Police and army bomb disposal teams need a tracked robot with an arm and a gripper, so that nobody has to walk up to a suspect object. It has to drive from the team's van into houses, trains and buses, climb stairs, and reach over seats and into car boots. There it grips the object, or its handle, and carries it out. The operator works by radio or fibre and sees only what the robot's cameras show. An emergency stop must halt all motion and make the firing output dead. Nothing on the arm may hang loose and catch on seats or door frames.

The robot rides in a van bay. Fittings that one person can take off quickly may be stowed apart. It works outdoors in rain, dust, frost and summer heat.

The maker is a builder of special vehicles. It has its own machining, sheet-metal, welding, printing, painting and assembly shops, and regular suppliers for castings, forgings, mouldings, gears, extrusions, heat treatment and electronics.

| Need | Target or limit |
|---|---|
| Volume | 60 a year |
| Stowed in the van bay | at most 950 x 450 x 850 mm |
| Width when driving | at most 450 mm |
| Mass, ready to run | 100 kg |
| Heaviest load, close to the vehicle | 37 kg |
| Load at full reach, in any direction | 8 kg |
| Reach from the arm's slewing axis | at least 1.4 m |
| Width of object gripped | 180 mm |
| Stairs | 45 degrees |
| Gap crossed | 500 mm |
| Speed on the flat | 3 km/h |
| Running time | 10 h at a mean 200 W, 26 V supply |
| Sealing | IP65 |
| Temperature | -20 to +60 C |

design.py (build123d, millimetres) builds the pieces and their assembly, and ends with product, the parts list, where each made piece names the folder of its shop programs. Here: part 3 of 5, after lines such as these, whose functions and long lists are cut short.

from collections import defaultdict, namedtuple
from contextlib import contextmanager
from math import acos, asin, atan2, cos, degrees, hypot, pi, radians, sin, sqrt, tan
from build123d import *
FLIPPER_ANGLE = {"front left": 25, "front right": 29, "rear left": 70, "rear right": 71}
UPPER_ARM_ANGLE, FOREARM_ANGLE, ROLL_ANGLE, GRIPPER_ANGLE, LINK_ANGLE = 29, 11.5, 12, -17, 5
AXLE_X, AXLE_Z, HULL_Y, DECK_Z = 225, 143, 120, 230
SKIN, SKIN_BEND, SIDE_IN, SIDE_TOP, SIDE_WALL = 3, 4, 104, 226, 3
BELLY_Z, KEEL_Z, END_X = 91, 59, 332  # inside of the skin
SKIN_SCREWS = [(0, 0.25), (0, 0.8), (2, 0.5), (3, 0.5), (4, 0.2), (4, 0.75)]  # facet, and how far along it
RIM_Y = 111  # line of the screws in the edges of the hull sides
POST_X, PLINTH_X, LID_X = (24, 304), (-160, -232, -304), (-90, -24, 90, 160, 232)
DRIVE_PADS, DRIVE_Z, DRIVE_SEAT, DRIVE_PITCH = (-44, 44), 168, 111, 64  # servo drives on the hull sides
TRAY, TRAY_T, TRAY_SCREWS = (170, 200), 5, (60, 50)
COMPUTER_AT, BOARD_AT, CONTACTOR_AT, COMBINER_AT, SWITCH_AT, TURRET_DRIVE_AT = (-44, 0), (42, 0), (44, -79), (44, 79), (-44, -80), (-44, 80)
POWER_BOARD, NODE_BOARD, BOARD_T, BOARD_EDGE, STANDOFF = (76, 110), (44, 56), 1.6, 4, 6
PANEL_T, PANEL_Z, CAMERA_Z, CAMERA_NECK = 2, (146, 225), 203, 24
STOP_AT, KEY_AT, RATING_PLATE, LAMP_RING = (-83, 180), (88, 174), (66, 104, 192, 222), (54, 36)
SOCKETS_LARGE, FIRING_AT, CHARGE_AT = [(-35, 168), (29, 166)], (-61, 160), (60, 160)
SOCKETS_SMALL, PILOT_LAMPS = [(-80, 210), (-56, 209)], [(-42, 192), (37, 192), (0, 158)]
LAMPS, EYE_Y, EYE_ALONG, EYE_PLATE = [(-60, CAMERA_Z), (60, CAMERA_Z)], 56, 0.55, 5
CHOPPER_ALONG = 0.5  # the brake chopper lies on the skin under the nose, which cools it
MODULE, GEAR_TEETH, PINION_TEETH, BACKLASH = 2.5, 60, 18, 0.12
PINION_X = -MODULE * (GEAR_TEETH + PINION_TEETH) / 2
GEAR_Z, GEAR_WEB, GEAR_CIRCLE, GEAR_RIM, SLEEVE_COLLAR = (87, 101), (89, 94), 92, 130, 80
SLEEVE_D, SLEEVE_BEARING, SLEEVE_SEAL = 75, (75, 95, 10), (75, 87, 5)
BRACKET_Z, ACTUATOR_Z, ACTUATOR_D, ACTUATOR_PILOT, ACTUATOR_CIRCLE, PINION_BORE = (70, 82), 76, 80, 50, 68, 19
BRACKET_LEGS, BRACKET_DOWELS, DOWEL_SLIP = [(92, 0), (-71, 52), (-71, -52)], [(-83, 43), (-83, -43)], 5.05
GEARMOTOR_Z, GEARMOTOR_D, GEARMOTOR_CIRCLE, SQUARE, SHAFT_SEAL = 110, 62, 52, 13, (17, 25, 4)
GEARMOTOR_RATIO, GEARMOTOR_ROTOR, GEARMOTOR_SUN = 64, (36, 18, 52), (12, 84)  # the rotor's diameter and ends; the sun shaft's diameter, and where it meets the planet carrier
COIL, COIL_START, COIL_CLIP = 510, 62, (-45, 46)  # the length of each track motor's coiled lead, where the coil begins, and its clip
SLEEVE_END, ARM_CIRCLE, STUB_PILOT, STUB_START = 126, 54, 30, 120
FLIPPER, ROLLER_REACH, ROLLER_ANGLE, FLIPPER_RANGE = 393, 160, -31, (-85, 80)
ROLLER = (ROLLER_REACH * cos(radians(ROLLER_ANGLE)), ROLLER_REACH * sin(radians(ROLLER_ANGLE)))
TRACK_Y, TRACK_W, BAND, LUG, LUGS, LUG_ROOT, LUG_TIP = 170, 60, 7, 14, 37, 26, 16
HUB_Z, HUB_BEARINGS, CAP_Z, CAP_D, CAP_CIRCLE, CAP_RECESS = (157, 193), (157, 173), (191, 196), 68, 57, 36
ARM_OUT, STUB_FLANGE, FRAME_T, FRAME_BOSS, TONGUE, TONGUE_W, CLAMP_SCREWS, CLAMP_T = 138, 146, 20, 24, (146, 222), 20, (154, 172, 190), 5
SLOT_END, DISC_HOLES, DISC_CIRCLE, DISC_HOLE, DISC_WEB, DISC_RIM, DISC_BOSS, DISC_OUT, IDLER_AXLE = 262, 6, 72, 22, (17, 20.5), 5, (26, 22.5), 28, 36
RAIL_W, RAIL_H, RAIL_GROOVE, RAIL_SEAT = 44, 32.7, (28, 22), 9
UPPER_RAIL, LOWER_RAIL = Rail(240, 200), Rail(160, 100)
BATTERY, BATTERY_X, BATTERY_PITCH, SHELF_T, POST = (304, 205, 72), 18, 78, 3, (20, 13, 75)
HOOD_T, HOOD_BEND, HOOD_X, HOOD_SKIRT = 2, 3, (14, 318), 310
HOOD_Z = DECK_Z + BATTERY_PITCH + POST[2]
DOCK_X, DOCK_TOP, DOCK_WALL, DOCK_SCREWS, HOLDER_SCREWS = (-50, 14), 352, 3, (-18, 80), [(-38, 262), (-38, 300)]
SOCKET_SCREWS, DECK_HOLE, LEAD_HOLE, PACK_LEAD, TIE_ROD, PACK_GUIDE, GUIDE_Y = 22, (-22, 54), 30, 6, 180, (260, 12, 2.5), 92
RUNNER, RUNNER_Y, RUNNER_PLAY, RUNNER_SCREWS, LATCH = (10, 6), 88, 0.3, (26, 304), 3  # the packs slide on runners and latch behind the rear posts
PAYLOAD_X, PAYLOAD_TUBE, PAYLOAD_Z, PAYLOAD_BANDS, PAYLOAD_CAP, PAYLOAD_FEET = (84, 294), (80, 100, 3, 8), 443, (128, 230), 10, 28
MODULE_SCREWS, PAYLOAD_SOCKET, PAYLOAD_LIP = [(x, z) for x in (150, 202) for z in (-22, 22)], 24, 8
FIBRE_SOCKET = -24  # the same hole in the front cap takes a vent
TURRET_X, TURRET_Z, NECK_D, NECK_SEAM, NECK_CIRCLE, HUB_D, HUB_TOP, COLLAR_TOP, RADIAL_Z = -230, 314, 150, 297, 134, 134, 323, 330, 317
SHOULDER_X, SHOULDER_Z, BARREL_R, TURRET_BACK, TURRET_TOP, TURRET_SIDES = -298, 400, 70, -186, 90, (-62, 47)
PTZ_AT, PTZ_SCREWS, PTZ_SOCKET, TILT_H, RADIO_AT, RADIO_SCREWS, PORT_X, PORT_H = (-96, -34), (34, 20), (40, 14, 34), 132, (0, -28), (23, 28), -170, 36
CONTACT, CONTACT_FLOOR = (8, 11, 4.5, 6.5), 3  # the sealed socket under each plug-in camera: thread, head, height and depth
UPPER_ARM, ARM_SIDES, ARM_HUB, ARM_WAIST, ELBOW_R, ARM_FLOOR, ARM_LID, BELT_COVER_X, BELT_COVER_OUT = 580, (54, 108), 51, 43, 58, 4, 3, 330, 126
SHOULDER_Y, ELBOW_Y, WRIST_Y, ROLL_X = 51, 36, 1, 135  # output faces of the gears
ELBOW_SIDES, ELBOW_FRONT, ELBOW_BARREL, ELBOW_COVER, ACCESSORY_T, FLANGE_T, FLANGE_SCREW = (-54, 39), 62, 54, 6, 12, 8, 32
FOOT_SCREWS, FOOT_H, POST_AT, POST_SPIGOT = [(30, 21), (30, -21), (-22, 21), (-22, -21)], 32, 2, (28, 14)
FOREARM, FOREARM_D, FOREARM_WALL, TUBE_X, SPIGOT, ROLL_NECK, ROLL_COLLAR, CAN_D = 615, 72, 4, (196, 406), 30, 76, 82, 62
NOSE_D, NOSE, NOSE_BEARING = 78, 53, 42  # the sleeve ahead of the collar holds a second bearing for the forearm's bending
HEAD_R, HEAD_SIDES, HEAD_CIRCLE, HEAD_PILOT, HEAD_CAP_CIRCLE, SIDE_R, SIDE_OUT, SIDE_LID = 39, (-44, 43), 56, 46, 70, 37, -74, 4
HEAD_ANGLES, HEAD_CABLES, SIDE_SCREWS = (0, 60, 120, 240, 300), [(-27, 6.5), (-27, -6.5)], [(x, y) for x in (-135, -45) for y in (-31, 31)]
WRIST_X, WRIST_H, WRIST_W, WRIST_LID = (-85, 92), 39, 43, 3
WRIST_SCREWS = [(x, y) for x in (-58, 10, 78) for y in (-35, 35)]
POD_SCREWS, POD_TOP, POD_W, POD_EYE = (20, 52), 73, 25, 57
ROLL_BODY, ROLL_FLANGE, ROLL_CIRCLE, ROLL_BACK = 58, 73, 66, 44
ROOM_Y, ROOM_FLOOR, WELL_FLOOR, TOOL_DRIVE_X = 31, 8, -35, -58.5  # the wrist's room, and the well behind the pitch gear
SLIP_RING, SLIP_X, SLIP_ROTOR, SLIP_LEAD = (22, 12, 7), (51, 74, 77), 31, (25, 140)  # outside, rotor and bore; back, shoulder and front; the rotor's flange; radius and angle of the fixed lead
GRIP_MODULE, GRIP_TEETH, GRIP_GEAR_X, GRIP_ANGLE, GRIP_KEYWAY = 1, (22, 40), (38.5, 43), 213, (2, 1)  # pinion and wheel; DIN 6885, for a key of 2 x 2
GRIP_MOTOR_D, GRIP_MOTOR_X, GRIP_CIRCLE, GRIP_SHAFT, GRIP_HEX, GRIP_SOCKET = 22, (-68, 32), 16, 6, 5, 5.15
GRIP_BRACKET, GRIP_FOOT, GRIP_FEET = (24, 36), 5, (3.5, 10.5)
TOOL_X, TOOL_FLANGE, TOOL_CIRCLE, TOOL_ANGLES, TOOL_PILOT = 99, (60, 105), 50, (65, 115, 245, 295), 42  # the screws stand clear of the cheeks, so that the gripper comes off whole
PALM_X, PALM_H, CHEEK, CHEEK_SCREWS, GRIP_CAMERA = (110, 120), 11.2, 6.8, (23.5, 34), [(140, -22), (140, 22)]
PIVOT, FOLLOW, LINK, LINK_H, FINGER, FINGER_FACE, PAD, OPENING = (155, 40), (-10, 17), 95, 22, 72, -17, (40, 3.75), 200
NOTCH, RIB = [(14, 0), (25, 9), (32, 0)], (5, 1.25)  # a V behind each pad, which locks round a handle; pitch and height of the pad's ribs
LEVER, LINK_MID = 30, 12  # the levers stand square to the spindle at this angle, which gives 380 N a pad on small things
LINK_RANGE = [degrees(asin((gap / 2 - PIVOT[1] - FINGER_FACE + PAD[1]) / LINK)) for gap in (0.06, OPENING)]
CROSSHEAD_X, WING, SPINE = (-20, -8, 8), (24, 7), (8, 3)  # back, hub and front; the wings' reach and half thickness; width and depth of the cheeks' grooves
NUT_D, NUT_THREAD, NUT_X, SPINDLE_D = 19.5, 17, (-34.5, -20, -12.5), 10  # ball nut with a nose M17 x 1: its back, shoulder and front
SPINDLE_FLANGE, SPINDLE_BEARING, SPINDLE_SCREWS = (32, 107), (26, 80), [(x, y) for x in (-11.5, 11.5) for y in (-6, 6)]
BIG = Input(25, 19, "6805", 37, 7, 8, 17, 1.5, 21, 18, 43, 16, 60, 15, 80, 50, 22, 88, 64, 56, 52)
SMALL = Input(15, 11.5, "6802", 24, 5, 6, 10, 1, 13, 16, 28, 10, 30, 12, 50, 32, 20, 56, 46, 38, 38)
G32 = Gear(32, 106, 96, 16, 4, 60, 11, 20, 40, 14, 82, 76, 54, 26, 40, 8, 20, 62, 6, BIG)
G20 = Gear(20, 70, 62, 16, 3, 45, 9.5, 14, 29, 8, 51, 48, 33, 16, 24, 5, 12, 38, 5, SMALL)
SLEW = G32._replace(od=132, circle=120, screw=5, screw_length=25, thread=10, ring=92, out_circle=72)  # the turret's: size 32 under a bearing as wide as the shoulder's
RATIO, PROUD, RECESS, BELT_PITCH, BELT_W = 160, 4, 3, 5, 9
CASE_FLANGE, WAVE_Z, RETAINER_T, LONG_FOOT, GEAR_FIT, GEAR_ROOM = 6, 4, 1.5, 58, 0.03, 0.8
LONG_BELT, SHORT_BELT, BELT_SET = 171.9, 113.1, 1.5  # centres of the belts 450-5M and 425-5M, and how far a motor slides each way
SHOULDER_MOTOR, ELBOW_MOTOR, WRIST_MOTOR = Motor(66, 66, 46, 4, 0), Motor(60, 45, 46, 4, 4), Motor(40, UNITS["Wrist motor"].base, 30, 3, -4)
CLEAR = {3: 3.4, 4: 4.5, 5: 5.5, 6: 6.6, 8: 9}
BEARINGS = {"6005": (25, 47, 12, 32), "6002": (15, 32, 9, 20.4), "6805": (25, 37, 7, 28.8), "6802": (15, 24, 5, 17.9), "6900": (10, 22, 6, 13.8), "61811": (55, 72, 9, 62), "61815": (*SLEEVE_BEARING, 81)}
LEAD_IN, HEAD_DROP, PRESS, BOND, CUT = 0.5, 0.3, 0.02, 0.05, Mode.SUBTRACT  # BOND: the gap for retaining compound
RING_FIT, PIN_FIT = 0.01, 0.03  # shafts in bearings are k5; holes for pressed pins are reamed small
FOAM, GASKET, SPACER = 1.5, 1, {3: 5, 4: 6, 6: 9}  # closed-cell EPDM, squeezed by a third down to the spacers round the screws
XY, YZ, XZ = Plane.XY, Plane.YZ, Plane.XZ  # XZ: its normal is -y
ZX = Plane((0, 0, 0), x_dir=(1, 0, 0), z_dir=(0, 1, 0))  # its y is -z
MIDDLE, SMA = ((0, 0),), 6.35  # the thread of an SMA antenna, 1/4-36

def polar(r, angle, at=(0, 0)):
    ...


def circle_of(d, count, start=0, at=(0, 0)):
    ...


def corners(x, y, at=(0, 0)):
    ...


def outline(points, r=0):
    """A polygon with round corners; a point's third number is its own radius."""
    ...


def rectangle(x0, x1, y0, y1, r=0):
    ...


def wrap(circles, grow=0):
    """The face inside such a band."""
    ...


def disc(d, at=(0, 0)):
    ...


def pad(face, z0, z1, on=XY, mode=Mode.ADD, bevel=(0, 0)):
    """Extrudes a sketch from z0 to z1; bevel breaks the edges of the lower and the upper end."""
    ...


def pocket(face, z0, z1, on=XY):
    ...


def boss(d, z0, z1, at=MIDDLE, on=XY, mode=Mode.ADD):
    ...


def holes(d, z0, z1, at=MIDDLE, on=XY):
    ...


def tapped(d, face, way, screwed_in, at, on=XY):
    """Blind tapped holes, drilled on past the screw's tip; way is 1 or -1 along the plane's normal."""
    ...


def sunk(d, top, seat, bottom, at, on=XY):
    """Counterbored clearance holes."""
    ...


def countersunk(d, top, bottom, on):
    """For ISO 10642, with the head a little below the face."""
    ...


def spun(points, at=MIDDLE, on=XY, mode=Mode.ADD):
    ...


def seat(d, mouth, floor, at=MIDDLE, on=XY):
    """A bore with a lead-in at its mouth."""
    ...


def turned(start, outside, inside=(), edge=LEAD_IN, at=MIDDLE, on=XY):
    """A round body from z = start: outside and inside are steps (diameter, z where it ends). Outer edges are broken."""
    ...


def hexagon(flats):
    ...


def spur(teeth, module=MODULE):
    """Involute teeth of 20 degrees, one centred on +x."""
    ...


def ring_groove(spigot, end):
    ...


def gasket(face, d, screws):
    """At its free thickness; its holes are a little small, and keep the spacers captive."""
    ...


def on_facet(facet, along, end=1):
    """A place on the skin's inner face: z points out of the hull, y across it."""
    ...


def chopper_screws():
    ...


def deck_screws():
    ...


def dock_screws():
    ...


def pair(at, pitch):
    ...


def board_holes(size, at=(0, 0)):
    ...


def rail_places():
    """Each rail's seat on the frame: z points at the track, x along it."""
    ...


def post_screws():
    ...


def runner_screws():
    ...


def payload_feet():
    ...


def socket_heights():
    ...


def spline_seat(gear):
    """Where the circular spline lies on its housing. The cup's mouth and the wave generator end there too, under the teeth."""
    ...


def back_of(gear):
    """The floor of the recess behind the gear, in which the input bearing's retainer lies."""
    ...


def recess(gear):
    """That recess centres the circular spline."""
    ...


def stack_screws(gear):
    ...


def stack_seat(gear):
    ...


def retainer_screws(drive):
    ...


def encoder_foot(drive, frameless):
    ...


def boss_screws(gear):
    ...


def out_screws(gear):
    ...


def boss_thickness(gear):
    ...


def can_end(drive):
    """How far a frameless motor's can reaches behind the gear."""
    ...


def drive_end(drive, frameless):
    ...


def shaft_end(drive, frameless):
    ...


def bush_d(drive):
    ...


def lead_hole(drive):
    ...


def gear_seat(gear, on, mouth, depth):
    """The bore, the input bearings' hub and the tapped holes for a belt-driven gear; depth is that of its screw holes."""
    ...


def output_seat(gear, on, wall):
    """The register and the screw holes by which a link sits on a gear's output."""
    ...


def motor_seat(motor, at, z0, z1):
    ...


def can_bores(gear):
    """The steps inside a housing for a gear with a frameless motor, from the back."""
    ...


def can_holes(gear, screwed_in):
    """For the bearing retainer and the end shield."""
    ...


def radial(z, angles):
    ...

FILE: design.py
def make_elbow_camera():
    d, depth = POST_SPIGOT
    with BuildPart() as part:
        turned(-depth, [(d, 0), (44, 8), (40, 36), (30, 56)], edge=1)
        pad(rectangle(-28, 28, 52, 102, 9), -60, 10, YZ, bevel=(3, 3))
        pad(outline([(20, 6), (20, 60), (8, 92), (-16, 92), (-16, 6)], 5), 14, 28, XZ, bevel=(1, 1))
        turned(10, [(40, 17)], [(0, 14), (30, 17)], at=[(0, 77)], on=YZ)
        pocket(rectangle(-30, 30, 50, 104) - rectangle(-27.5, 27.5, 52.5, 101.5, 8.5), -54, -53, YZ)  # the seam and the screws of its back cover
        for at in corners(19, 16, (0, 77)):
            pocket(disc(5.5, at) - disc(4.5, at), -60, -58.5, YZ)
            pocket(Pos(at) * hexagon(2), -60, -58.5, YZ)
        for y in range(-16, 17, 8):
            pocket(rectangle(-48, 2, y - 2, y + 2, 1), 100, 102)
        holes(CONTACT[1] + 0.4, -depth, CONTACT[2] + 0.2 - depth)
        ring_groove(d, -depth)
        holes(4, 4, d / 2, [(0, -depth / 2)], XZ)
    return part.part


def make_roll_housing():
    back, foot = back_of(G20), ELBOW_FRONT - ROLL_X
    can, side = back - can_end(SMALL), ELBOW_SIDES[1]
    with BuildPart() as part:
        bores = can_bores(G20) + [(recess(G20), spline_seat(G20)), (G20.od + GEAR_ROOM, NOSE_BEARING), (BEARINGS["61811"][1] - PRESS, NOSE)]
        turned(can, [(CAN_D - 0.03, foot), (104, foot + FLANGE_T), (ROLL_NECK, -21), (ROLL_COLLAR, -PROUD), (NOSE_D, NOSE)], bores)
        spun([(ROLL_NECK / 2 - 1, -34), (ROLL_NECK / 2, -34), (ROLL_COLLAR / 2, -20.5), (ROLL_NECK / 2 - 1, -20.5)])
        pocket(disc(120) - rectangle(-side, side, -side - 1, side + 1), foot, foot + FLANGE_T)
        holes(CLEAR[5], foot, foot + FLANGE_T, corners(FLANGE_SCREW, FLANGE_SCREW))
        holes(3, spline_seat(G20), back - 8, stack_screws(G20))
        can_holes(G20, 6)
    return part.part


TUBE_ANGLES = (0, 120, 240)  # countersunk screws at each end of the bonded forearm tube


def make_forearm_flange():
    step, bore, journal = TUBE_X[0] - ROLL_X, FOREARM_D - 2 * FOREARM_WALL, BEARINGS["61811"][0]
    with BuildPart() as part:
        turned(-RECESS, [(journal - 0.8, NOSE_BEARING - 1), (journal + RING_FIT, NOSE + 1), (FOREARM_D + 2, step), (bore - 0.15, step + SPIGOT)],
               [(G20.ring, 0), (SMALL.tube + 3, 8), (journal - 7.5, step), (bore - 12, step + SPIGOT)])
        holes(CLEAR[G20.out_screw], 0, 8, out_screws(G20))
        for on in radial(step + SPIGOT / 2, TUBE_ANGLES):
            holes(4, bore / 2 - 7, bore / 2, on=on)
    return part.part


def make_forearm_tube():
    length, top = TUBE_X[1] - TUBE_X[0], FOREARM_D / 2
    with BuildPart() as part:
        turned(0, [(FOREARM_D, length)], [(FOREARM_D - 2 * FOREARM_WALL, length)], 0)
        for on in radial(SPIGOT / 2, TUBE_ANGLES) + radial(length - SPIGOT / 2, TUBE_ANGLES):
            countersunk(4, top, top - FOREARM_WALL - 1, on)
    return part.part


def head_screws():
    return [polar(HEAD_CIRCLE / 2, a) for a in HEAD_ANGLES]


def make_forearm_head():
    left, right = HEAD_SIDES
    back, bore = TUBE_X[1] - FOREARM + LONG_BELT, FOREARM_D - 2 * FOREARM_WALL
    with BuildPart() as part:
        pad(wrap([(0, 0, HEAD_R), (back + 1, FOREARM_D / 2 - 1, 1), (back + 1, 1 - FOREARM_D / 2, 1)]), left, right - GASKET)
        pad(disc(bore - 0.15), back - SPIGOT, back, YZ, bevel=(LEAD_IN, 0))
        holes(62, left + 14, right)  # motor room
        holes(bore - 12, back - SPIGOT, -15, on=YZ)
        seat(HEAD_PILOT, left, left + 14)
        holes(5, left, left + 14, head_screws())
        holes(8, left, left + 14, HEAD_CABLES)
        tapped(3, right, -1, 7, circle_of(HEAD_CAP_CIRCLE, 4, 45))
        for on in radial(SPIGOT / 2, TUBE_ANGLES):
            holes(4, bore / 2 - 7, bore / 2, on=Plane(Pos(back - SPIGOT, 0, 0) * Rot(0, 90, 0) * on.location))
    return part.part


def make_head_gasket():
    return gasket(disc(2 * HEAD_R) - disc(62), 3, circle_of(HEAD_CAP_CIRCLE, 4, 45))


def make_head_cap():
    with BuildPart() as part:
        turned(-2, [(61.8, 0), (2 * HEAD_R - 1, 3)])
        holes(CLEAR[3], 0, 3, circle_of(HEAD_CAP_CIRCLE, 4, 45))
    return part.part


def side_outline(inset=0):
    return wrap([(0, 0, SIDE_R), (-LONG_BELT, 0, SIDE_R)], -inset)


def make_wrist_belt_case():
    face, motor = HEAD_SIDES[0], (-LONG_BELT, 0)
    floor = WRIST_Y + back_of(G20) - SMALL.wall
    with BuildPart() as part:
        pad(side_outline(), SIDE_OUT + GASKET, face)
        pad(disc(HEAD_PILOT - 0.03, motor), face, face + 2, bevel=(0, LEAD_IN))
        boss(G20.od, face, WRIST_Y + spline_seat(G20))
        for x in (0, -LONG_BELT):
            holes(2 * SIDE_R - 7, SIDE_OUT, floor, [(x, 0)])
        pocket(rectangle(-LONG_BELT, 0, -26.5, 26.5), SIDE_OUT, floor)
        pocket(rectangle(SIDE_SCREWS[0][0] + 5, SIDE_SCREWS[2][0] - 5, 3.5 - SIDE_R, SIDE_R - 3.5, 5.5), SIDE_OUT, floor)
        gear_seat(G20, XY.offset(WRIST_Y), face - WRIST_Y, SMALL.wall)
        motor_seat(WRIST_MOTOR, motor, floor, face + 2)
        holes(CLEAR[5], floor, face, [(x - LONG_BELT, y) for x, y in head_screws()])
        holes(8, floor, face, [(x - LONG_BELT, y) for x, y in HEAD_CABLES])
        tapped(3, SIDE_OUT, 1, 6, SIDE_SCREWS)
    return part.part


def make_wrist_belt_gasket():
    return gasket(side_outline() - disc(2 * SIDE_R - 7) - disc(2 * SIDE_R - 7, (-LONG_BELT, 0)) - rectangle(-LONG_BELT, 0, -26.5, 26.5), 3, SIDE_SCREWS)


def make_wrist_belt_lid():
    with BuildPart() as part:
        pad(side_outline(), SIDE_OUT - SIDE_LID - 1, SIDE_OUT, bevel=(2.5, 0))
        pocket(wrap([(0, 0, 24), (-LONG_BELT - 8, 0, 24)]), SIDE_OUT - SIDE_LID + 1, SIDE_OUT)
        holes(CLEAR[3], SIDE_OUT - SIDE_LID - 1, SIDE_OUT, SIDE_SCREWS)
    return part.part


# ================================================================ wrist; x runs from the pitch axis to the gripper
def wrist_outline():
    back, front = WRIST_X
    return outline([(back, -WRIST_H, 24), (front, -WRIST_H, 0), (front, WRIST_H, 0), (back, WRIST_H, 24)])

def wrist_room():
    back, front = WRIST_X[0] + 7, ROLL_BACK + 2
    return outline([(back, -ROOM_Y, 17), (front, -ROOM_Y), (front, ROOM_Y), (back, ROOM_Y, 17)], 6.5)


def make_wrist_gasket():
    return gasket(wrist_outline() - wrist_room(), 3, WRIST_SCREWS)


def make_wrist_housing():
    (back, front), right = WRIST_X, WRIST_W - WRIST_LID
    with BuildPart() as part:
        pad(wrist_outline(), -WRIST_W, right - GASKET, bevel=(2, 0))
        holes(G20.od + 1.5, -WRIST_W, WRIST_Y - RECESS)
        pocket(wrist_room(), ROOM_FLOOR, right)
        pocket(rectangle(back + 7, -39, -ROOM_Y, ROOM_Y, 17), WELL_FLOOR, right)
        tapped(3, WELL_FLOOR, -1, 3, [(TOOL_DRIVE_X, y) for y in (-20, 20)])
        tapped(3, ROOM_FLOOR, -1, 5, grip_feet())
        output_seat(G20, XY.offset(WRIST_Y), ROOM_FLOOR - WRIST_Y)
        holes(ROLL_FLANGE + 0.4, front - 5, front, on=YZ)
        seat(ROLL_BODY, front - 5, ROLL_BACK - 1, on=YZ)
        holes(GRIP_MODULE * (GRIP_TEETH[1] + 4), GRIP_GEAR_X[0] - 1, ROLL_BACK, on=YZ)
        tapped(3, front - 5, -1, 7, circle_of(ROLL_CIRCLE, 6), YZ)
        tapped(3, right, -1, 7, WRIST_SCREWS)
        holes(4, WRIST_H, 29, [(x, -16) for x in POD_SCREWS[:1]] + [(POD_SCREWS[1], 16)], ZX)
        holes(7, WRIST_H, 29, [(32, -16)], ZX)
    return part.part


def make_wrist_lid():
    with BuildPart() as part:
        pad(wrist_outline(), WRIST_W - WRIST_LID, WRIST_W, bevel=(0, 1))
        holes(CLEAR[3], WRIST_W - WRIST_LID, WRIST_W, WRIST_SCREWS)
    return part.part


def make_camera_pod():
    front = WRIST_X[1] + 4
    with BuildPart() as part:
        pad(outline([(-8, WRIST_H), (front, WRIST_H), (front, POD_TOP), (62, POD_TOP, 6), (-8, WRIST_H + 7)]), -POD_W, POD_W, bevel=(2, 2))
        pad(rectangle(-POD_W - 1, POD_W + 1, WRIST_H + 1, POD_TOP + 3, 3), front - 3, front + 2, Plane((0, 0, 0), x_dir=(0, 0, -1), z_dir=(1, 0, 0)))
        holes(26.2, 62, front + 2, [(POD_EYE, 0)], YZ)
        pocket(rectangle(28, 66, -20, -4, 2), WRIST_H, WRIST_H + 10, ZX)
        pocket(rectangle(58, 66, -12, 4, 2), WRIST_H, POD_EYE + 4, ZX)
        sunk(4, POD_TOP, WRIST_H + 4, WRIST_H, [(POD_SCREWS[0], -16), (POD_SCREWS[1], 16)], ZX)
    return part.part


def make_bullet_camera():
    with BuildPart() as part:
        turned(0, [(26, 32)], [(0, 30), (18, 32)])
    return part.part


def make_roll_actuator():
    front, (_, outside, width, _), (r, angle) = WRIST_X[1], BEARINGS["6900"], SLIP_LEAD
    with BuildPart() as part:
        turned(ROLL_BACK, [(ROLL_BODY, front - 5), (ROLL_FLANGE, front)], [(outside - PRESS / 2, ROLL_BACK + width), (outside - 3, SLIP_X[0]), (SLIP_RING[0], 58), (44, front)], 0.3)
        holes(CLEAR[3], front - 5, front, circle_of(ROLL_CIRCLE, 6, 30))
        pocket(outline([(10, 52), (r - 4, 52), (r - 2, 50), (r - 2, ROLL_BACK), (r + 2, ROLL_BACK), (r + 2, 57), (10, 57)]), -2, 2, XZ.rotated((0, 0, angle)))  # for the slip ring's lead
    return part.part


def tool_screws():
    return [polar(TOOL_CIRCLE / 2, a) for a in TOOL_ANGLES]


def make_roll_actuator_output():
    with BuildPart() as part:
        turned(58.1, [(43.9, WRIST_X[1] + 0.2), (TOOL_FLANGE[0] - 2, TOOL_X)], [(SLIP_RING[0] + 2, SLIP_X[1]), (SLIP_ROTOR, TOOL_X - 3.2), (TOOL_PILOT, TOOL_X)], 0.3)
        holes(5, TOOL_X - 6.8, TOOL_X, tool_screws())
        holes(4.05, TOOL_X - 5, TOOL_X, [(TOOL_CIRCLE / 2, 0)])
    return part.part


def make_slip_ring():
    (outside, rotor, _), (back, shoulder, _) = SLIP_RING, SLIP_X
    with BuildPart() as part:
        turned(back, [(outside, shoulder - 0.3)], [(rotor, shoulder - 0.3)], 0.3)
    return part.part


def make_slip_ring_rotor():
    (_, rotor, bore), (back, shoulder, front) = SLIP_RING, SLIP_X
    with BuildPart() as part:
        turned(back + 0.5, [(rotor - 0.1, shoulder), (SLIP_ROTOR, front)], [(bore, front)])
    return part.part


# ================================================================ grip drive; z runs along the roll axis, as x does in the wrist
def grip_motor_at():
    return polar(GRIP_MODULE * sum(GRIP_TEETH) / 2, GRIP_ANGLE)


def grip_screws(at=(0, 0)):
    return circle_of(GRIP_CIRCLE, 2, 90, at)


def grip_feet():
    return [(sum(GRIP_BRACKET) / 2, y) for y in GRIP_FEET]


def make_grip_bracket():
    """Its foot lies on the room's floor and its side on the wall, which sets the gears' centres."""
    at, floor, foot, (back, front) = grip_motor_at(), -ROOM_FLOOR, -ROOM_FLOOR - GRIP_FOOT, GRIP_BRACKET
    top, side, toe = round(at[0]) - GRIP_MOTOR_D / 2 - 2, round(at[1]) + GRIP_MOTOR_D / 2 + 3, GRIP_FEET[1] + 4.5
    with BuildPart() as part:
        pad(outline([(floor, -ROOM_Y, 1), (floor, toe, 1), (foot, toe, 1), (foot, side, 3.2), (top, side), (top, -ROOM_Y)], 10), back, front)
        seat(GRIP_MOTOR_D + 0.03, back, GRIP_MOTOR_X[1], [at])
        holes(GRIP_SHAFT + 3, back, front, [at])
        holes(CLEAR[3], GRIP_MOTOR_X[1], front, grip_screws(at))
        holes(CLEAR[3], foot, floor, [(y, x) for x, y in grip_feet()], YZ)
    return part.part


def make_grip_gearmotor():
    back, face = GRIP_MOTOR_X
    with BuildPart() as part:
        turned(back, [(GRIP_MOTOR_D, face)], [(0, face - 10), (GRIP_SHAFT + 2, face)], 0.3)
        holes(3, face - 5, face, grip_screws())
    return part.part


def grip_key(height):
    return rectangle(0, GRIP_SHAFT / 2 + height, -GRIP_KEYWAY[0] / 2, GRIP_KEYWAY[0] / 2)


def make_grip_gearmotor_output():
    with BuildPart() as part:
        turned(GRIP_MOTOR_X[1] - 9.9, [(GRIP_SHAFT + 1.9, GRIP_GEAR_X[0]), (GRIP_SHAFT - BOND, GRIP_GEAR_X[1])], edge=0.3)
        pad(grip_key(GRIP_KEYWAY[1] - 0.2), GRIP_GEAR_X[0], GRIP_GEAR_X[1] - 0.5)
    return part.part


def make_grip_pinion():
    with BuildPart() as part:
        pad(spur(GRIP_TEETH[0], GRIP_MODULE), *GRIP_GEAR_X)
        holes(GRIP_SHAFT, *GRIP_GEAR_X)
        pocket(grip_key(GRIP_KEYWAY[1]), *GRIP_GEAR_X)
    return part.part


def make_grip_wheel():
    """The spindle's hexagon slides into its hub as the gripper is bolted on."""
    (back, front), (bore, _, width, _) = GRIP_GEAR_X, BEARINGS["6900"]
    with BuildPart() as part:
        pad(spur(GRIP_TEETH[1], GRIP_MODULE), back, front)
        turned(front - 1, [(bore + 3, ROLL_BACK), (bore + RING_FIT, ROLL_BACK + width)], edge=0.3)
        pocket(hexagon(GRIP_SOCKET), back, ROLL_BACK + width)
    return part.part


# ================================================================ gripper; x as in the wrist, the fingers move along y
def cheek_screws():
    return [(sum(PALM_X) / 2, side * y) for y in CHEEK_SCREWS for side in (-1, 1)]


def make_gripper_base():
    (d, flange), dowel = TOOL_FLANGE, [(TOOL_CIRCLE / 2, 0)]
    with BuildPart() as part:
        pad(disc(TOOL_PILOT - 0.03), TOOL_X - 3, TOOL_X, YZ, bevel=(LEAD_IN, 0))
        boss(d, TOOL_X, flange, on=YZ)
        pad(rectangle(-21, 21, -PALM_H - CHEEK, PALM_H + CHEEK, 4), flange, PALM_X[0], YZ)  # the cheeks bear on it when the fingers grip
        pad(rectangle(-39, 39, -PALM_H, PALM_H), flange, PALM_X[1], YZ)
        seat(SPINDLE_FLANGE[0] + 0.05, TOOL_X - 3, SPINDLE_FLANGE[1], on=YZ)
        pocket(rectangle(-2, 2, -d, 0), TOOL_X - 3, TOOL_X + 3, YZ)  # for the camera's lead
        holes(NUT_D + 1, SPINDLE_FLANGE[1], PALM_X[1], on=YZ)
        holes(CLEAR[3], SPINDLE_FLANGE[1], PALM_X[1], SPINDLE_SCREWS, YZ)
        holes(CLEAR[5], TOOL_X, flange, tool_screws(), YZ)
        holes(4 - PIN_FIT, TOOL_X, flange, dowel, YZ)
        holes(5, -PALM_H, PALM_H, cheek_screws())
    return part.part


def pivots():
    return [(PIVOT[0] + x, side * (PIVOT[1] + y)) for x, y in ((0, 0), FOLLOW) for side in (-1, 1)]


def make_gripper_cheek():
    half = [(PALM_X[0], 39, 0), (135, 64), (153, 64), (191, 12)]
    r, (shut, wide) = SPINE[0] / 2, map(nut_x, LINK_RANGE)
    with BuildPart() as part:
        pad(outline(half + [(x, -y, *r) for x, y, *r in half[::-1]], 5), PALM_H, PALM_H + CHEEK, bevel=(0, 1))
        # the groove guides the crosshead when one finger meets the work first, and ends its stroke
        pocket(wrap([(shut + CROSSHEAD_X[0] + r - 1, 0, r), (wide + CROSSHEAD_X[2] - r, 0, r)]), PALM_H, PALM_H + SPINE[1])
        holes(6 - PIN_FIT, PALM_H, PALM_H + CHEEK, pivots())
        holes(CLEAR[5], PALM_H, PALM_H + CHEEK, cheek_screws())
        holes(4, PALM_H, PALM_H + CHEEK, GRIP_CAMERA)
    return part.part


def lever_end():
    return polar(LEVER, -90 - LINK_MID)


def fork(r):
    pocket(rectangle(LINK - 16, LINK + 20, -5.1, 5.1), -r - 1, r + 1, XZ)
    holes(6 - PIN_FIT, -LINK_H / 2, LINK_H / 2, [(LINK, 0)])
    holes(6.05, -LINK_H / 2, LINK_H / 2)


def make_drive_link():
    with BuildPart() as part:
        pad(wrap([(LINK, 0, 7), (0, 0, 7), (*lever_end(), 5), (8.2, -11, -4)]), -LINK_H / 2, LINK_H / 2)
        fork(7)
        pocket(rectangle(-30, 16, -WING[1] - 0.2, WING[1] + 0.2, 3), 14, 40, XZ)  # for the crosshead
        holes(5 - PIN_FIT, -LINK_H / 2, LINK_H / 2, [lever_end()])
    return part.part


def make_guide_link():
    with BuildPart() as part:
        pad(wrap([(0, 0, 6), (LINK, 0, 6)]), -LINK_H / 2, LINK_H / 2)
        fork(6)
        pocket(wrap([(22, 0, 3.5), (LINK - 32, 0, 3.5)]), -6, 6, XZ)
    return part.part


def make_finger():
    with BuildPart() as part:
        pad(outline([(11, FINGER_FACE), (FINGER, FINGER_FACE), (FINGER, FINGER_FACE + 7), (40, 2), (11, 8)], 1.5), -LINK_H / 2, LINK_H / 2)
        pad(wrap([(*FOLLOW, 6), (0, 0, 7), (14, -12.5, 4), (16, 3, 4)]), -5, 5)
        holes(6.05, -5, 5, [(0, 0), FOLLOW])
        (back, _), (apex, depth), (front, _) = NOTCH
        pocket(outline([(2 * back - apex, FINGER_FACE - depth), (2 * front - apex, FINGER_FACE - depth), (apex, FINGER_FACE + depth, 3.2)]), -LINK_H / 2, LINK_H / 2)
        holes(6.5, -LINK_H / 2, LINK_H / 2, [(19, -1), (39, -7)])
        holes(3.5, -LINK_H / 2, LINK_H / 2, [(FINGER - 9, FINGER_FACE + 5)])
    return part.part


def make_finger_pad():
    (length, thick), (pitch, rib) = PAD, RIB
    with BuildPart() as part:
        pad(rectangle(0, length, -LINK_H / 2 + 1, LINK_H / 2 - 1, 2), 0, thick - rib)
        for x in range(0, length, pitch):
            pad(outline([(x + 0.5, thick - rib), (x + pitch - 0.5, thick - rib), (x + pitch - 1.5, thick), (x + 1.5, thick)]), -LINK_H / 2 + 2, LINK_H / 2 - 2, XZ)
    return part.part


def make_crosshead():
    (back, hub, front), (reach, thick), r, pin = CROSSHEAD_X, WING, SPINE[0] / 2 - 0.04, PIVOT[1] - LEVER
    both = lambda half: outline([(x, -y, r) for x, y, r in half] + half[::-1])
    with BuildPart() as part:
        pad(both([(back, 12, 1), (hub, 12, 2), (hub, reach, 2), (front, reach, 2)]), -thick, thick)
        pad(both([(back, 12, 1), (hub, 12, 1), (hub, r, 2), (0, r, 0)]), -LINK_H / 2, LINK_H / 2)
        pad(wrap([(back + r, 0, r), (front - r, 0, r)]), 0.1 - PALM_H - SPINE[1], PALM_H + SPINE[1] - 0.1)
        for side in (-1, 1):
            pocket(wrap([(0, side * (pin - 0.1), 2.55), (0, side * (reach + 6), 2.55)]), -thick, thick)
        holes(NUT_THREAD, back, NUT_X[2] + 3, on=YZ)
        holes(SPINDLE_D + 0.5, back, front, on=YZ)
    return part.part


def nut_x(angle):
    return PIVOT[0] + LEVER * sin(radians(angle - LINK_MID))


def make_spindle_bearing():  # takes the spindle's thrust both ways
    (d, face), (body, back) = SPINDLE_FLANGE, SPINDLE_BEARING
    with BuildPart() as part:
        turned(back, [(body, TOOL_X), (d, face)], [(GRIP_SHAFT + 0.4, back + 2), (14, face - 2), (SPINDLE_D + 0.2, face)])
        holes(3, TOOL_X, face, SPINDLE_SCREWS)
        pocket(rectangle(-2, 2, -d, 0.5 - body / 2), TOOL_X, face)  # for the camera's lead
    return part.part


def make_spindle():
    tail, shoulder = GRIP_GEAR_X[0] + 1, SLIP_X[0]
    with BuildPart() as part:
        turned(tail, [(GRIP_SHAFT, SPINDLE_BEARING[1] + 2.1), (13.9, SPINDLE_FLANGE[1] - 2.1), (SPINDLE_D, round(nut_x(LINK_RANGE[1]) + NUT_X[2]) + 3)], edge=0.8)
        pocket(disc(2 * GRIP_SHAFT) - hexagon(GRIP_HEX), tail, shoulder)
    return part.part


def make_spindle_nut():
    with BuildPart() as part:
        turned(NUT_X[0], [(NUT_D, NUT_X[1]), (NUT_THREAD, NUT_X[2])], [(SPINDLE_D + 0.05, NUT_X[2])], 0.2)
    return part.part


def make_gripper_camera():
    with BuildPart() as part:
        pad(rectangle(110, 140, -9, 9, 3), 0, 4)
        pad(wrap([(*at, 6) for at in GRIP_CAMERA]), 0, 4)
        pad(rectangle(110, 124, -9, 9, 3), 4, 18)
        pad(outline([(108, 16), (150, 16), (150, 30), (136, 30), (136, 36), (108, 36)], 1.5), -16, 16, XZ, bevel=(1, 1))
        turned(150, [(12, 156)], [(0, 154), (8, 156)], at=[(0, 23)], on=YZ)
        holes(CLEAR[4], 0, 4, GRIP_CAMERA)
    return part.part


# ================================================================ the work plan: each copy's place, body and way in, in the order of assembly
places, bodies, joins, plans, screw_kinds = defaultdict(list), defaultdict(list), [], [[]], {}
joints, couples, drives, loops, cables = [], [], [], [], []
UP, DOWN, FLIP, WORLD = (0, 0, 1), (0, 0, -1), Rot(180, 0, 0), Location()


def point(frame, *at):
    return [round(v, 3) for v in (frame * Pos(*at or (0, 0, 0))).position]


def heading(frame, way=UP):
    return [round(v, 6) for v in (frame * Pos(*way)).position - frame.position]


def place(name, body, frame):
    places[name].append(frame)
    bodies[body].append(copy := f"{name}-{len(places[name])}")
    return copy


def step(copies, frame, way=UP, travel=160):
    plans[-1].append({"put": copies, "from": heading(frame, way), "travel": travel} if plans[-1] else {"put": copies})


def put(name, body, frame, way=UP, join=None, travel=160):
    """One copy, which comes from that way of its own frame; join is (other copy, kind)."""
    step([copy := place(name, body, frame)], frame, way, travel)
    if join:
        joins.append([copy, *join])
    return copy


def unit(parts, way=UP, travel=160):
    """The parts (name, body, frame) of one bought unit."""
    step(copies := [place(*part) for part in parts], parts[0][2], way, travel)
    return copies


def lay_on(name, body, frame):  # an endless belt or track is not wound, but bent over its slackened wheels
    plans[-1].append({"put": [copy := place(name, body, frame)], "in_place": "wound"})
    return copy


def screws(kind, d, length, body, frame, at, z, way=1, deep=2):
    """Screws whose heads bear at z, so deep in a counterbore, and look along way."""
    screw_kinds[name := f"{kind} screw M{d}x{length} with thread lock"] = (kind, d, length)
    frames = [frame * Pos(x, y, z) * (WORLD if way > 0 else FLIP) for x, y in at]
    step([place(name, body, one) for one in frames], frames[0], UP, length + deep)


def seal(name, body, frame, d, at, z, way=1, on=None, comes=None):
    """A gasket on the face at z, with the spacers that the cover's screws clamp; its adhesive back holds it on a piece."""
    with group(name.lower(), frame, comes or (0, 0, way), 480 if comes else 160):
        foam = put(name, body, frame * Pos(0, 0, z - FOAM * (way < 0)))
        step([place(f"Spacer M{d}", body, frame * Pos(x, y, z - GASKET * (way < 0))) for x, y in at], frame, (0, 0, way), 10)
    if on:
        joins.append([foam, on, "glue"])


@contextmanager
def group(name, frame, way=UP, travel=200):
    """What is put together on the bench first."""
    plans.append([])
    yield
    steps = plans.pop()
    first = not plans[-1]
    plans[-1] += [{"group": name, "steps": steps}, {"put": ["@" + name]} if first else {"put": ["@" + name], "from": heading(frame, way), "travel": travel}]


def bearing(name, frame, way, outer_body, housing, inner_body):
    outer, inner = unit([(f"Bearing {name} outer ring", outer_body, frame), (f"Bearing {name} inner ring", inner_body, frame)], way)
    joins.append([outer, housing, "press"])
    return inner


def hinge(name, on, moves, frame, way=UP, **more):
    joints.append({"name": name, "type": "hinge", "on": on, "moves": moves, "at": point(frame), "axis": heading(frame, way), **more})


def drive(joint, by, rated, peak, speed, brake=True, turns_with=None):
    drives.append({"joint": joint, "by": by, "rated": rated, "peak": peak, "speed": speed, "brake": brake, **({"with": turns_with} if turns_with else {})})


def corner_frame(corner):
    """z runs outward along the axle and x away from the hull's middle; hand says whether y is up."""
    end, side = (-1 if "front" in corner else 1), (-1 if "left" in corner else 1)
    return Plane((end * AXLE_X, 0, AXLE_Z), x_dir=(end, 0, 0), z_dir=(0, side, 0)).location, -end * side


def corner_drive(corner, hull_side):
    frame, hand = corner_frame(corner)
    flipper, wheel, pinion, motor = (f"{corner} {part}" for part in ("flipper", "wheel", "pinion", "track motor"))
    angle = FLIPPER_ANGLE[corner]
    swung, actuator = frame * Rot(0, 0, hand * angle), frame * Pos(PINION_X, 0, 0)
    spun_on = actuator * Rot(0, 0, 180 / PINION_TEETH - hand * angle * GEAR_TEETH / PINION_TEETH)
    rings = [bearing("61815", frame * Pos(0, 0, SIDE_IN), DOWN, "hull", hull_side, flipper)]
    with group(f"{corner} sleeve", frame, DOWN):  # a tube through the seal's empty bore backs the inner ring while the sleeve is pressed in
        sleeve = put("Flipper sleeve", flipper, swung)
        gear = put("Flipper gear", flipper, swung, DOWN)
        screws("Cap", 6, 12, flipper, swung, circle_of(GEAR_CIRCLE, 8), GEAR_WEB[0], -1)
    with group(f"{corner} bracket", frame, DOWN):
        bracket = put("Gear bracket", "hull", frame)
        put("Cable clip", "hull", frame * Pos(COIL_CLIP[0], hand * COIL_CLIP[1], BRACKET_Z[0]) * FLIP, UP, (bracket, "glue"))
        rings.append(bearing("61815", frame * Pos(0, 0, BRACKET_Z[1] - SLEEVE_BEARING[2]), UP, "hull", bracket, flipper))
        for x, y in BRACKET_DOWELS:
            put("Dowel 5x16", "hull", frame * Pos(x, y, SIDE_IN - 9), UP, (bracket, "press"))
        case, output = unit([("Flipper actuator", "hull", actuator), ("Flipper actuator output", pinion, spun_on)], DOWN)
        screws("Button", 5, 12, "hull", actuator, circle_of(ACTUATOR_CIRCLE, 6, 30), BRACKET_Z[1])
        small = put("Flipper pinion", pinion, spun_on, UP, (output, "glue"))
    screws("Cap", 6, 35, "hull", frame, BRACKET_LEGS, BRACKET_Z[0] + 8, -1)
    joins.extend([ring, sleeve, "press"] for ring in rings)
    put("Flipper seal", "hull", frame * Pos(0, 0, HULL_Y - SLEEVE_SEAL[2]), UP, (hull_side, "press"))  # greased, and pressed flush; it is renewed without opening the hull
    stator, rotor, carrier = unit([("Track gearmotor", flipper, swung), ("Track gearmotor rotor", motor, swung), ("Track gearmotor output", wheel, swung)], DOWN)
    screws("Cap", 5, 16, flipper, swung, circle_of(GEARMOTOR_CIRCLE, 6, 30), SLEEVE_END - 7)
    hinge(flipper, "hull", flipper, frame, (0, 0, hand), range=[limit - angle for limit in FLIPPER_RANGE])
    hinge(pinion, "hull", pinion, actuator, (0, 0, hand))
    for body in (wheel, motor):
        hinge(body, flipper, body, frame, (0, 0, heading(frame)[1]))
    couples.append({"follows": pinion, "drive": flipper, "ratio": -GEAR_TEETH / PINION_TEETH, "between": [small, gear]})
    couples.append({"follows": motor, "drive": wheel, "ratio": GEARMOTOR_RATIO, "between": [rotor, carrier], "unit": True})
    drive(flipper, [case, output], 175, 390, 20)
    drive(wheel, [stator, rotor], 45, 90, 450)  # the motor's 0.8 N m through the gearbox, which passes 88 %


def corner_flipper(corner):
    frame, hand = corner_frame(corner)
    flipper, wheel = f"{corner} flipper", f"{corner} wheel"
    swung = frame * Rot(0, 0, hand * FLIPPER_ANGLE[corner])
    middle = swung * Pos(0, 0, TRACK_Y) * (WORLD if hand > 0 else FLIP)
    bolt = swung * Pos(SLOT_END - 5.3, 0, TRACK_Y) * Rot(0, 90, 0)
    with group(f"{corner} arm", frame):
        put("Flipper arm", flipper, swung)
        with group(f"{corner} tensioner", bolt):
            put("Tension bolt", flipper, bolt)
            put("Tension nut", flipper, swung * Pos(TONGUE[1], 0, TRACK_Y) * Rot(0, 90, 0), DOWN)
    with group(f"{corner} stub axle", frame):
        stub = put("Stub axle", flipper, swung)
        put("Shaft seal", flipper, swung * Pos(0, 0, STUB_START), DOWN, (stub, "press"))
    screws("Cap", 8, 35, flipper, swung, circle_of(ARM_CIRCLE, 6), STUB_FLANGE)
    idlers, hubs = {}, {f"{corner} roller": ROLLER, f"{corner} tip idler": (FLIPPER, 0)}

    def idler_disc(body, turn):
        idlers[body] = put("Idler disc", body, side := middle * Pos(*hubs[body]) * turn)
        screws("Button", 6, 16, body, side, MIDDLE, DISC_BOSS[1])

    with group(f"{corner} frame", frame):
        truss = put("Flipper frame", flipper, middle)
        for name, at, rail in zip(("Lower rail", "Upper rail"), rail_places(), (LOWER_RAIL, UPPER_RAIL)):
            put(name, flipper, middle * at.location)
            screws("Cap", 5, 16, flipper, middle * at.location, pair((0, 0), rail.pitch), RAIL_SEAT, deep=24)
        for body, at in hubs.items():
            sides = [middle * Pos(*at) * turn for turn in (WORLD, FLIP)]
            seats = [side * Pos(0, 0, FRAME_T / 2 - BEARINGS["6002"][2]) for side in sides]
            rings = [bearing("6002", seats[1], UP, flipper, truss, body)]
            axle = put("Idler axle", body, sides[0])
            rings.append(bearing("6002", seats[0], UP, flipper, truss, body))
            joins.extend([ring, axle, "press"] for ring in rings)
            idler_disc(body, FLIP if hand > 0 else WORLD)
            hinge(body, flipper, body, sides[0], (0, 0, heading(sides[0])[1]))
    put("Frame clamp", flipper, swung * Pos(0, 0, TRACK_Y + FRAME_T / 2))
    screws("Button", 8, 20, flipper, swung, [(x, 0) for x in CLAMP_SCREWS], TRACK_Y + FRAME_T / 2 + CLAMP_T)
    with group(f"{corner} hub", frame):
        spoked = put("Drive wheel", wheel, swung)
        for z, way in zip(HUB_BEARINGS, (DOWN, UP)):
            joins.append([bearing("6005", swung * Pos(0, 0, z), way, wheel, spoked, flipper), stub, "press"])
    put("Circlip 25", flipper, swung * Pos(0, 0, HUB_BEARINGS[1] + BEARINGS["6005"][2] + 0.05), UP, (stub, "snap"))
    put("Wheel shaft", wheel, swung)
    screws("Button", 5, 16, wheel, swung, circle_of(CAP_CIRCLE, 6), CAP_Z[1])
    cord, track = (lay_on(name, flipper, middle) for name in ("Track cord", "Track"))  # they go on as one
    joins.append([track, cord, "overmould"])
    for body in hubs:
        idler_disc(body, WORLD if hand > 0 else FLIP)
    couples.extend({"follows": body, "drive": wheel, "between": [idler, spoked], "belt": track} for body, idler in idlers.items())
    return [wheel, spoked]


def geared_joint(name, gear, fixed, moving, housing, frame, out, tube, frameless=False):
    """A strain wave gear with its crossed-roller bearing, input shaft, encoder and, if frameless, motor and brake. frame and out lie on the output face, on the fixed and the moving link."""
    size, kit, spins = gear.size, gear.input, f"{name} input"
    output, case = ("Turret bearing", "Turret gear case") if gear is SLEW else (f"Output bearing {size}", f"Gear case {size}")
    back = frame * Pos(0, 0, back_of(gear))
    rings = [bearing(kit.bearing, back * Pos(0, 0, -k * kit.width), UP, fixed, housing, spins) for k in ((1,) if frameless else (2, 1))]
    put(f"Bearing retainer {kit.outside}", fixed, back)
    screws("Button", 3, 6, fixed, back, retainer_screws(kit), RETAINER_T)
    with group(f"{name} input shaft", frame):
        axle = put(f"{'Rotor' if frameless else 'Input'} shaft {kit.shaft}", spins, back)
        put(f"Tube seal {kit.tube}", spins, back * Pos(0, 0, shaft_end(kit, frameless)), DOWN, (axle, "press"))
        wave = put(f"Wave generator {size}", spins, frame, UP, (axle, "glue"))
    with group(f"{name} gear", frame, UP, 260):  # the splines are meshed while the flexspline is still round, and go over the wave generator together
        outer, inner = unit([(f"{output} outer ring", fixed, frame), (f"{output} inner ring", moving, out)])
        put(f"Output seal {gear.ring}", fixed, frame * Pos(0, 0, -PROUD - 3), UP, (outer, "press"))
        flex = put(f"Flexspline {size}", moving, out, DOWN)
        screws("Cap", gear.boss_screw, gear.boss_length, moving, out, boss_screws(gear), -gear.bearing - boss_thickness(gear), -1)
        guard = put(tube, moving, out, DOWN, (inner, "glue"))
        put(case, fixed, frame, DOWN)
        put(f"Circular spline {size}", fixed, frame, DOWN)
        if gear is SLEW:
            screws("Cap", G32.screw, 25, fixed, back, stack_screws(G32), WAVE_Z, -1)
    screws("Cap", gear.screw, gear.screw_length, fixed, frame, stack_screws(gear), stack_seat(gear))
    if frameless:
        can = -can_end(kit)
        rotor = put(f"Rotor {kit.stator}", spins, back, DOWN, (axle, "glue"))
        part = [put(f"Stator {kit.stator}", fixed, back * Pos(0, 0, can + 3), DOWN, (housing, "glue")), rotor]
        with group(f"{name} end shield", frame, DOWN):
            shield = put(f"End shield {kit.stator}", fixed, back)
            rings.append(bearing(kit.bearing, back * Pos(0, 0, can + 1 - kit.width), UP, fixed, shield, spins))
            put(f"Cable bush {bush_d(kit)}", fixed, back * Pos(*lead_hole(kit), can - kit.wall), DOWN, (shield, "press"))
        screws("Cap", 3, kit.wall + 6 + 2 * (kit is BIG), fixed, back, circle_of(kit.can_circle, 4, 45), can - kit.wall, -1)
        face = back * Pos(0, 0, can - kit.wall)
        _, lining = unit([(f"Brake {kit.brake}", fixed, face), (f"Brake {kit.brake} disc", spins, face)], DOWN)
        joins.append([lining, axle, "glue"])
        screws("Cap", 3, 16 if kit is BIG else 14, fixed, face, circle_of(kit.brake_circle, 3), 8.2 - kit.foot, -1)
    else:
        part = put(f"Pulley {kit.pulley}", spins, back, DOWN, (axle, "glue"))
    joins.extend([ring, axle, "press"] for ring in rings)
    end, encoder = back * Pos(0, 0, -drive_end(kit, frameless)), "Turret encoder" if gear is SLEW else f"Encoder {kit.tube}"
    _, magnet = unit([(encoder, fixed, end), (f"{encoder} ring", moving, end)], DOWN)
    joins.append([magnet, guard, "press"])  # it can be drawn off, and the gear after it
    screws("Button", 3, 25 if kit is BIG else 20, fixed, end, encoder_foot(kit, frameless), 0, -1)
    hinge(spins, fixed, spins, frame)
    couples.append({"follows": spins, "drive": name, "ratio": -RATIO, "between": [wave, flex], "unit": True})
    return part


def belt_motor(name, motor, gear, fixed, frame, centres):
    """The motor comes from the gear's side of the wall, and is screwed from the belt's side."""
    at = frame * Pos(-centres, 0, back_of(gear) - motor.face)
    label = f"{name.capitalize()} motor"
    parts = unit([(label, fixed, at), (label + " rotor", f"{name} motor", at)])
    screws("Button", motor.screw, 10 if motor is ELBOW_MOTOR else 16, fixed, at, circle_of(motor.circle, 4), motor.face - gear.input.wall, -1)
    hinge(f"{name} motor", fixed, f"{name} motor", at)
    return parts


def belt_stage(name, gear, fixed, frame, centres, pulley, rotor):
    z = back_of(gear) - gear.input.wall - BELT_W - 2.5
    small = put(f"Motor pulley {gear.input.pinion}", f"{name} motor", frame * Pos(-centres, 0, z), DOWN, (rotor, "glue"))
    belt = lay_on("Belt 450-5M" if centres == LONG_BELT else "Belt 425-5M", fixed, frame * Pos(0, 0, z + 1))
    couples.append({"follows": f"{name} motor", "drive": f"{name} input", "between": [small, pulley], "belt": belt})


def board(name, size, body, frame):
    for x, y in board_holes(size):
        put("Standoff M3", body, frame * Pos(x, y, 0))
    put(name, body, frame * Pos(0, 0, STANDOFF))
    screws("Button", 3, 6, body, frame, board_holes(size), STANDOFF + BOARD_T)


def footed(name, body, frame, length=8):
    put(name, body, frame)
    screws("Cap", 4, length, body, frame, pair((0, 0), DRIVE_PITCH), 4)


def small_drive(body, frame, length=10, name="Small servo drive"):
    put(name, body, frame)
    screws("Cap", 3, length, body, frame, pair((0, 0), 40), 5)


def panel_part(name, body, frame, grip, travel=24):
    put(name, body, frame)
    put(f"Panel nut M{PANEL_PARTS[name][0]}", body, frame * Pos(0, 0, -grip - 3), DOWN, travel=travel)


# thread, head, height, depth behind the face, shape
PANEL_PARTS = {"Drive camera": (CAMERA_NECK, 33, 8, 22, "camera"), "Drive lamp": (19, 25, 6, 16, "lens"), "Stop button": (22, 27, 20, 21, "mushroom"), "Key switch": (19, 24, 10, 20, "key"),
               "Large socket": (19, 26, 14, 16, "tied cap"), "Firing socket": (14, 20, 12, 14, "tied cap"), "Charge socket": (16, 22, 12, 14, "cap"), "Small socket": (12, 15, 9, 14, "cap"), "Red socket": (12, 19, 16, 14, "cap"),
               "Pilot lamp": (8, 11, 4, 14, "plain"), "Payload socket": (19, 22, 12, 16, "plain"), "Fibre socket": (16, 20, 12, 16, "cap"), "Vent plug": (16, 20, 5, 8, "plain"), "Small vent plug": (12, 16, 4, 8, "plain"),
               "Camera contact": (*CONTACT, "plain")}
REAR_PANEL = [("Drive camera", [(0, CAMERA_Z)]), ("Stop button", [STOP_AT]), ("Key switch", [KEY_AT]), ("Large socket", SOCKETS_LARGE), ("Firing socket", [FIRING_AT]), ("Charge socket", [CHARGE_AT]),
              ("Small socket", SOCKETS_SMALL), ("Pilot lamp", PILOT_LAMPS)]

TURRET = Pos(TURRET_X, 0, TURRET_Z)
SHOULDER = Plane((SHOULDER_X, 0, SHOULDER_Z), x_dir=(-1, 0, 0), z_dir=(0, 1, 0)).location
UPPER = SHOULDER * Rot(0, 0, 180 - UPPER_ARM_ANGLE)
ELBOW = UPPER * Pos(UPPER_ARM, 0, 0) * Rot(0, 0, UPPER_ARM_ANGLE + FOREARM_ANGLE - 180)
ROLL = ELBOW * Pos(ROLL_X, 0, 0) * Rot(0, 90, 0)
ROLLED = ROLL * Rot(0, 0, -ROLL_ANGLE)
HEAD, SIDE = (ELBOW * Rot(-ROLL_ANGLE, 0, 0) * Pos(x, 0, 0) for x in (FOREARM - LONG_BELT, FOREARM))
WRIST = SIDE * Rot(0, 0, GRIPPER_ANGLE - FOREARM_ANGLE)
TOOL, PALM = WRIST * Rot(0, 90, 0), WRIST * Rot(-90, 0, 0)
SPINDLE = TOOL * Rot(0, 0, GRIP_ANGLE)
MAST = SHOULDER * Pos(PTZ_AT[0], TURRET_TOP, PTZ_AT[1]) * Rot(-90, 0, 0)
TILT = MAST * Pos(0, 0, TILT_H) * Rot(-90, 0, 0)
PORT = SHOULDER * Pos(PORT_X, -BARREL_R, 0) * ZX.location
RADIO = SHOULDER * Plane((TURRET_BACK, *RADIO_AT), x_dir=(0, 1, 0), z_dir=(-1, 0, 0)).location
TRAY_TOP = Pos(0, 0, BELLY_Z + TRAY_T)

def build_hull():
    skin = put("Hull skin", "hull", WORLD)
    put("Eye plate", "hull", on_facet(3, EYE_ALONG).location, DOWN, travel=20)
    for side in (-1, 1):
        eye = on_facet(3, EYE_ALONG).location * Pos(0, side * EYE_Y, SKIN)
        put("Towing eye", "hull", eye)
        put("Eye nut", "hull", eye * Pos(0, 0, -SKIN - EYE_PLATE - 6.8), DOWN, travel=20)  # with thread lock
    footed("Firing module", "hull", on_facet(3, EYE_ALONG).location * Pos(0, 0, -EYE_PLATE) * Rot(0, 0, 90) * FLIP)
    nose = on_facet(3, CHOPPER_ALONG, -1).location
    put("Brake chopper", "hull", nose * Rot(0, 0, 90) * FLIP, travel=40)
    step([place("Sealing washer", "hull", nose * Pos(x, y, SKIN)) for x, y in chopper_screws()], nose, UP, 10)
    screws("Button", 4, 8, "hull", nose, chopper_screws(), SKIN + 1)
    panel = put("Rear panel", "hull", WORLD, (1, 0, 0), (skin, "glue"))
    put("Rating plate", "hull", WORLD, (1, 0, 0), (panel, "glue"))
    for name, spots in REAR_PANEL:
        for y, z in spots:
            panel_part(name, "hull", YZ.location * Pos(y, z, END_X + SKIN + PANEL_T), SKIN + PANEL_T)
    for name, (y, z) in (("Drive camera", (0, CAMERA_Z)), *(("Drive lamp", at) for at in LAMPS)):
        panel_part(name, "hull", YZ.location * Pos(y, z, -END_X - SKIN) * FLIP, SKIN)
    with group("electronics", WORLD):
        put("Electronics tray", "hull", Pos(0, 0, BELLY_Z))
        put("Computer", "hull", TRAY_TOP * Pos(*COMPUTER_AT))
        screws("Cap", 4, 8, "hull", TRAY_TOP, corners(32, 56, COMPUTER_AT), 4)
        for name, at in (("Contactor", CONTACTOR_AT), ("Battery combiner", COMBINER_AT), ("Network switch", SWITCH_AT), ("Servo drive", TURRET_DRIVE_AT)):
            footed(name, "hull", TRAY_TOP * Pos(*at))
        board("Power board", POWER_BOARD, "hull", TRAY_TOP * Pos(*BOARD_AT))
    step([place("Sealing washer", "hull", Pos(x, y, BELLY_Z - SKIN - 1)) for x, y in corners(*TRAY_SCREWS)], WORLD, DOWN, 10)
    screws("Button", 4, 8, "hull", WORLD, corners(*TRAY_SCREWS), BELLY_Z - SKIN - 1, -1)
    for side, turn in (("left", WORLD), ("right", Rot(0, 0, 180))):
        frame = turn * XZ.location
        with group(f"{side} side", frame):
            plate = put("Hull side", "hull", frame)
            for end in ("front", "rear"):
                corner_drive(f"{end} {side}", plate)
            for x in DRIVE_PADS:
                footed("Twin servo drive", "hull", frame * Pos(x, DRIVE_Z, DRIVE_SEAT) * FLIP)
    for end in (-1, 1):
        for facet, along in SKIN_SCREWS:
            over = PANEL_T * (end > 0 and facet == 4)
            screws("Button", 4, 10 + over, "hull", on_facet(facet, along, end).location, [(0, -RIM_Y), (0, RIM_Y)], SKIN + over)


def pack_guides(under, z):
    for side in (-1, 1):
        put("Pack guide", "hull", Pos(sum(HOOD_X) / 2, side * GUIDE_Y, z), DOWN, (under, "glue"))


def pack_runners(z):
    for side in (-1, 1):
        put("Pack runner", "hull", Pos(0, side * RUNNER_Y, z))
    screws("Button", 4, 8, "hull", WORLD, runner_screws(), z - SHELF_T, -1)


def build_deck():
    seal("Deck gasket", "hull", WORLD, 6, deck_screws(), SIDE_TOP, comes=(1, 0, 0))
    with group("deck lid", WORLD):
        put("Deck lid", "hull", WORLD)
        pack_runners(DECK_Z)
        with group("dock", WORLD):
            dock = put("Battery dock", "hull", WORLD)
            for z in socket_heights():
                put("Battery socket", "hull", Pos(0, 0, z), (1, 0, 0))
                screws("Button", 4, 12, "hull", YZ.location, pair((0, z), 2 * SOCKET_SCREWS), DOCK_X[0], -1)
        screws("Button", 5, 10, "hull", WORLD, dock_screws(), SIDE_TOP + GASKET, -1)
        put("Lead grommet", "hull", WORLD, DOWN, (dock, "press"))
    screws("Button", 6, 16, "hull", WORLD, [(x, side * RIM_Y) for x in LID_X for side in (-1, 1)], DECK_Z)
    for z, way in ((SIDE_IN, 1), (-SIDE_IN - 12, -1)):
        put("Tool holder", "hull", XZ.location * Pos(0, 0, z), (0, 0, way))
        screws("Button", 5, 20, "hull", XZ.location, HOLDER_SCREWS, way * (SIDE_IN + 12), way)
    posts = []
    for level in (0, 1):
        posts.append([put("Cradle post", "hull", Pos(x, y, DECK_Z + level * BATTERY_PITCH) * Rot(0, 0, 180 * (y < 0))) for x, y in post_screws()])
        if not level:
            with group("shelf", WORLD, (1, 0, 0), 340):
                pack_guides(put("Battery shelf", "hull", Pos(0, 0, DECK_Z + POST[2])), DECK_Z + POST[2])
                pack_runners(DECK_Z + BATTERY_PITCH)
    axis = Pos(0, 0, PAYLOAD_Z)
    with group("hood", WORLD, UP, 120):
        pack_guides(put("Cradle hood", "hull", WORLD), HOOD_Z)
        with group("payload box", WORLD):
            put("Payload case", "hull", axis)
            put("Link module", "hull", axis, (1, 0, 0), travel=220)
            screws("Button", 5, 10, "hull", axis * XZ.location, MODULE_SCREWS, PAYLOAD_TUBE[0] / 2)
            for x, way in zip(PAYLOAD_BANDS, (DOWN, UP)):
                put("Payload band", "hull", axis * YZ.location * Pos(0, 0, x), way)
            for x, turn, name, lower in ((PAYLOAD_X[0] - PAYLOAD_CAP / 2, WORLD, "Drive lamp", "Vent plug"), (PAYLOAD_X[1] + PAYLOAD_CAP / 2, Rot(0, 180, 0), "Payload socket", "Fibre socket")):
                cap = axis * YZ.location * Pos(0, 0, x) * turn
                with group(f"payload {name.lower()}", cap, DOWN):
                    put("Payload cap", "hull", cap)
                    panel_part(name, "hull", cap * Pos(0, PAYLOAD_SOCKET, -PAYLOAD_CAP / 2) * FLIP, 3)
                    panel_part(lower, "hull", cap * Pos(0, FIBRE_SOCKET, -PAYLOAD_CAP / 2) * FLIP, 3)
        screws("Button", 4, 8, "hull", WORLD, payload_feet(), HOOD_Z, -1)
    step([place("Tie rod", "hull", Pos(x, y, SIDE_TOP - 12 + TIE_ROD)) for x, y in post_screws()], WORLD, UP, TIE_ROD + 10)
    step([place("Tie rod nut", "hull", Pos(x, y, HOOD_Z + HOOD_T)) for x, y in post_screws()], WORLD, UP, 20)
    put("Payload plug", "hull", cap * Pos(0, PAYLOAD_SOCKET, -PAYLOAD_CAP / 2 - 2) * FLIP)
    for level, (_, _, *rear) in enumerate(posts):
        at = Pos(BATTERY_X, 0, DECK_Z + level * BATTERY_PITCH)
        pack, *_ = unit([(name, "hull", at) for name in ("Battery", "Battery display", "Battery handle", "Battery grip")], (1, 0, 0), 340)
        joins.extend([pack, post, "snap"] for post in rear)
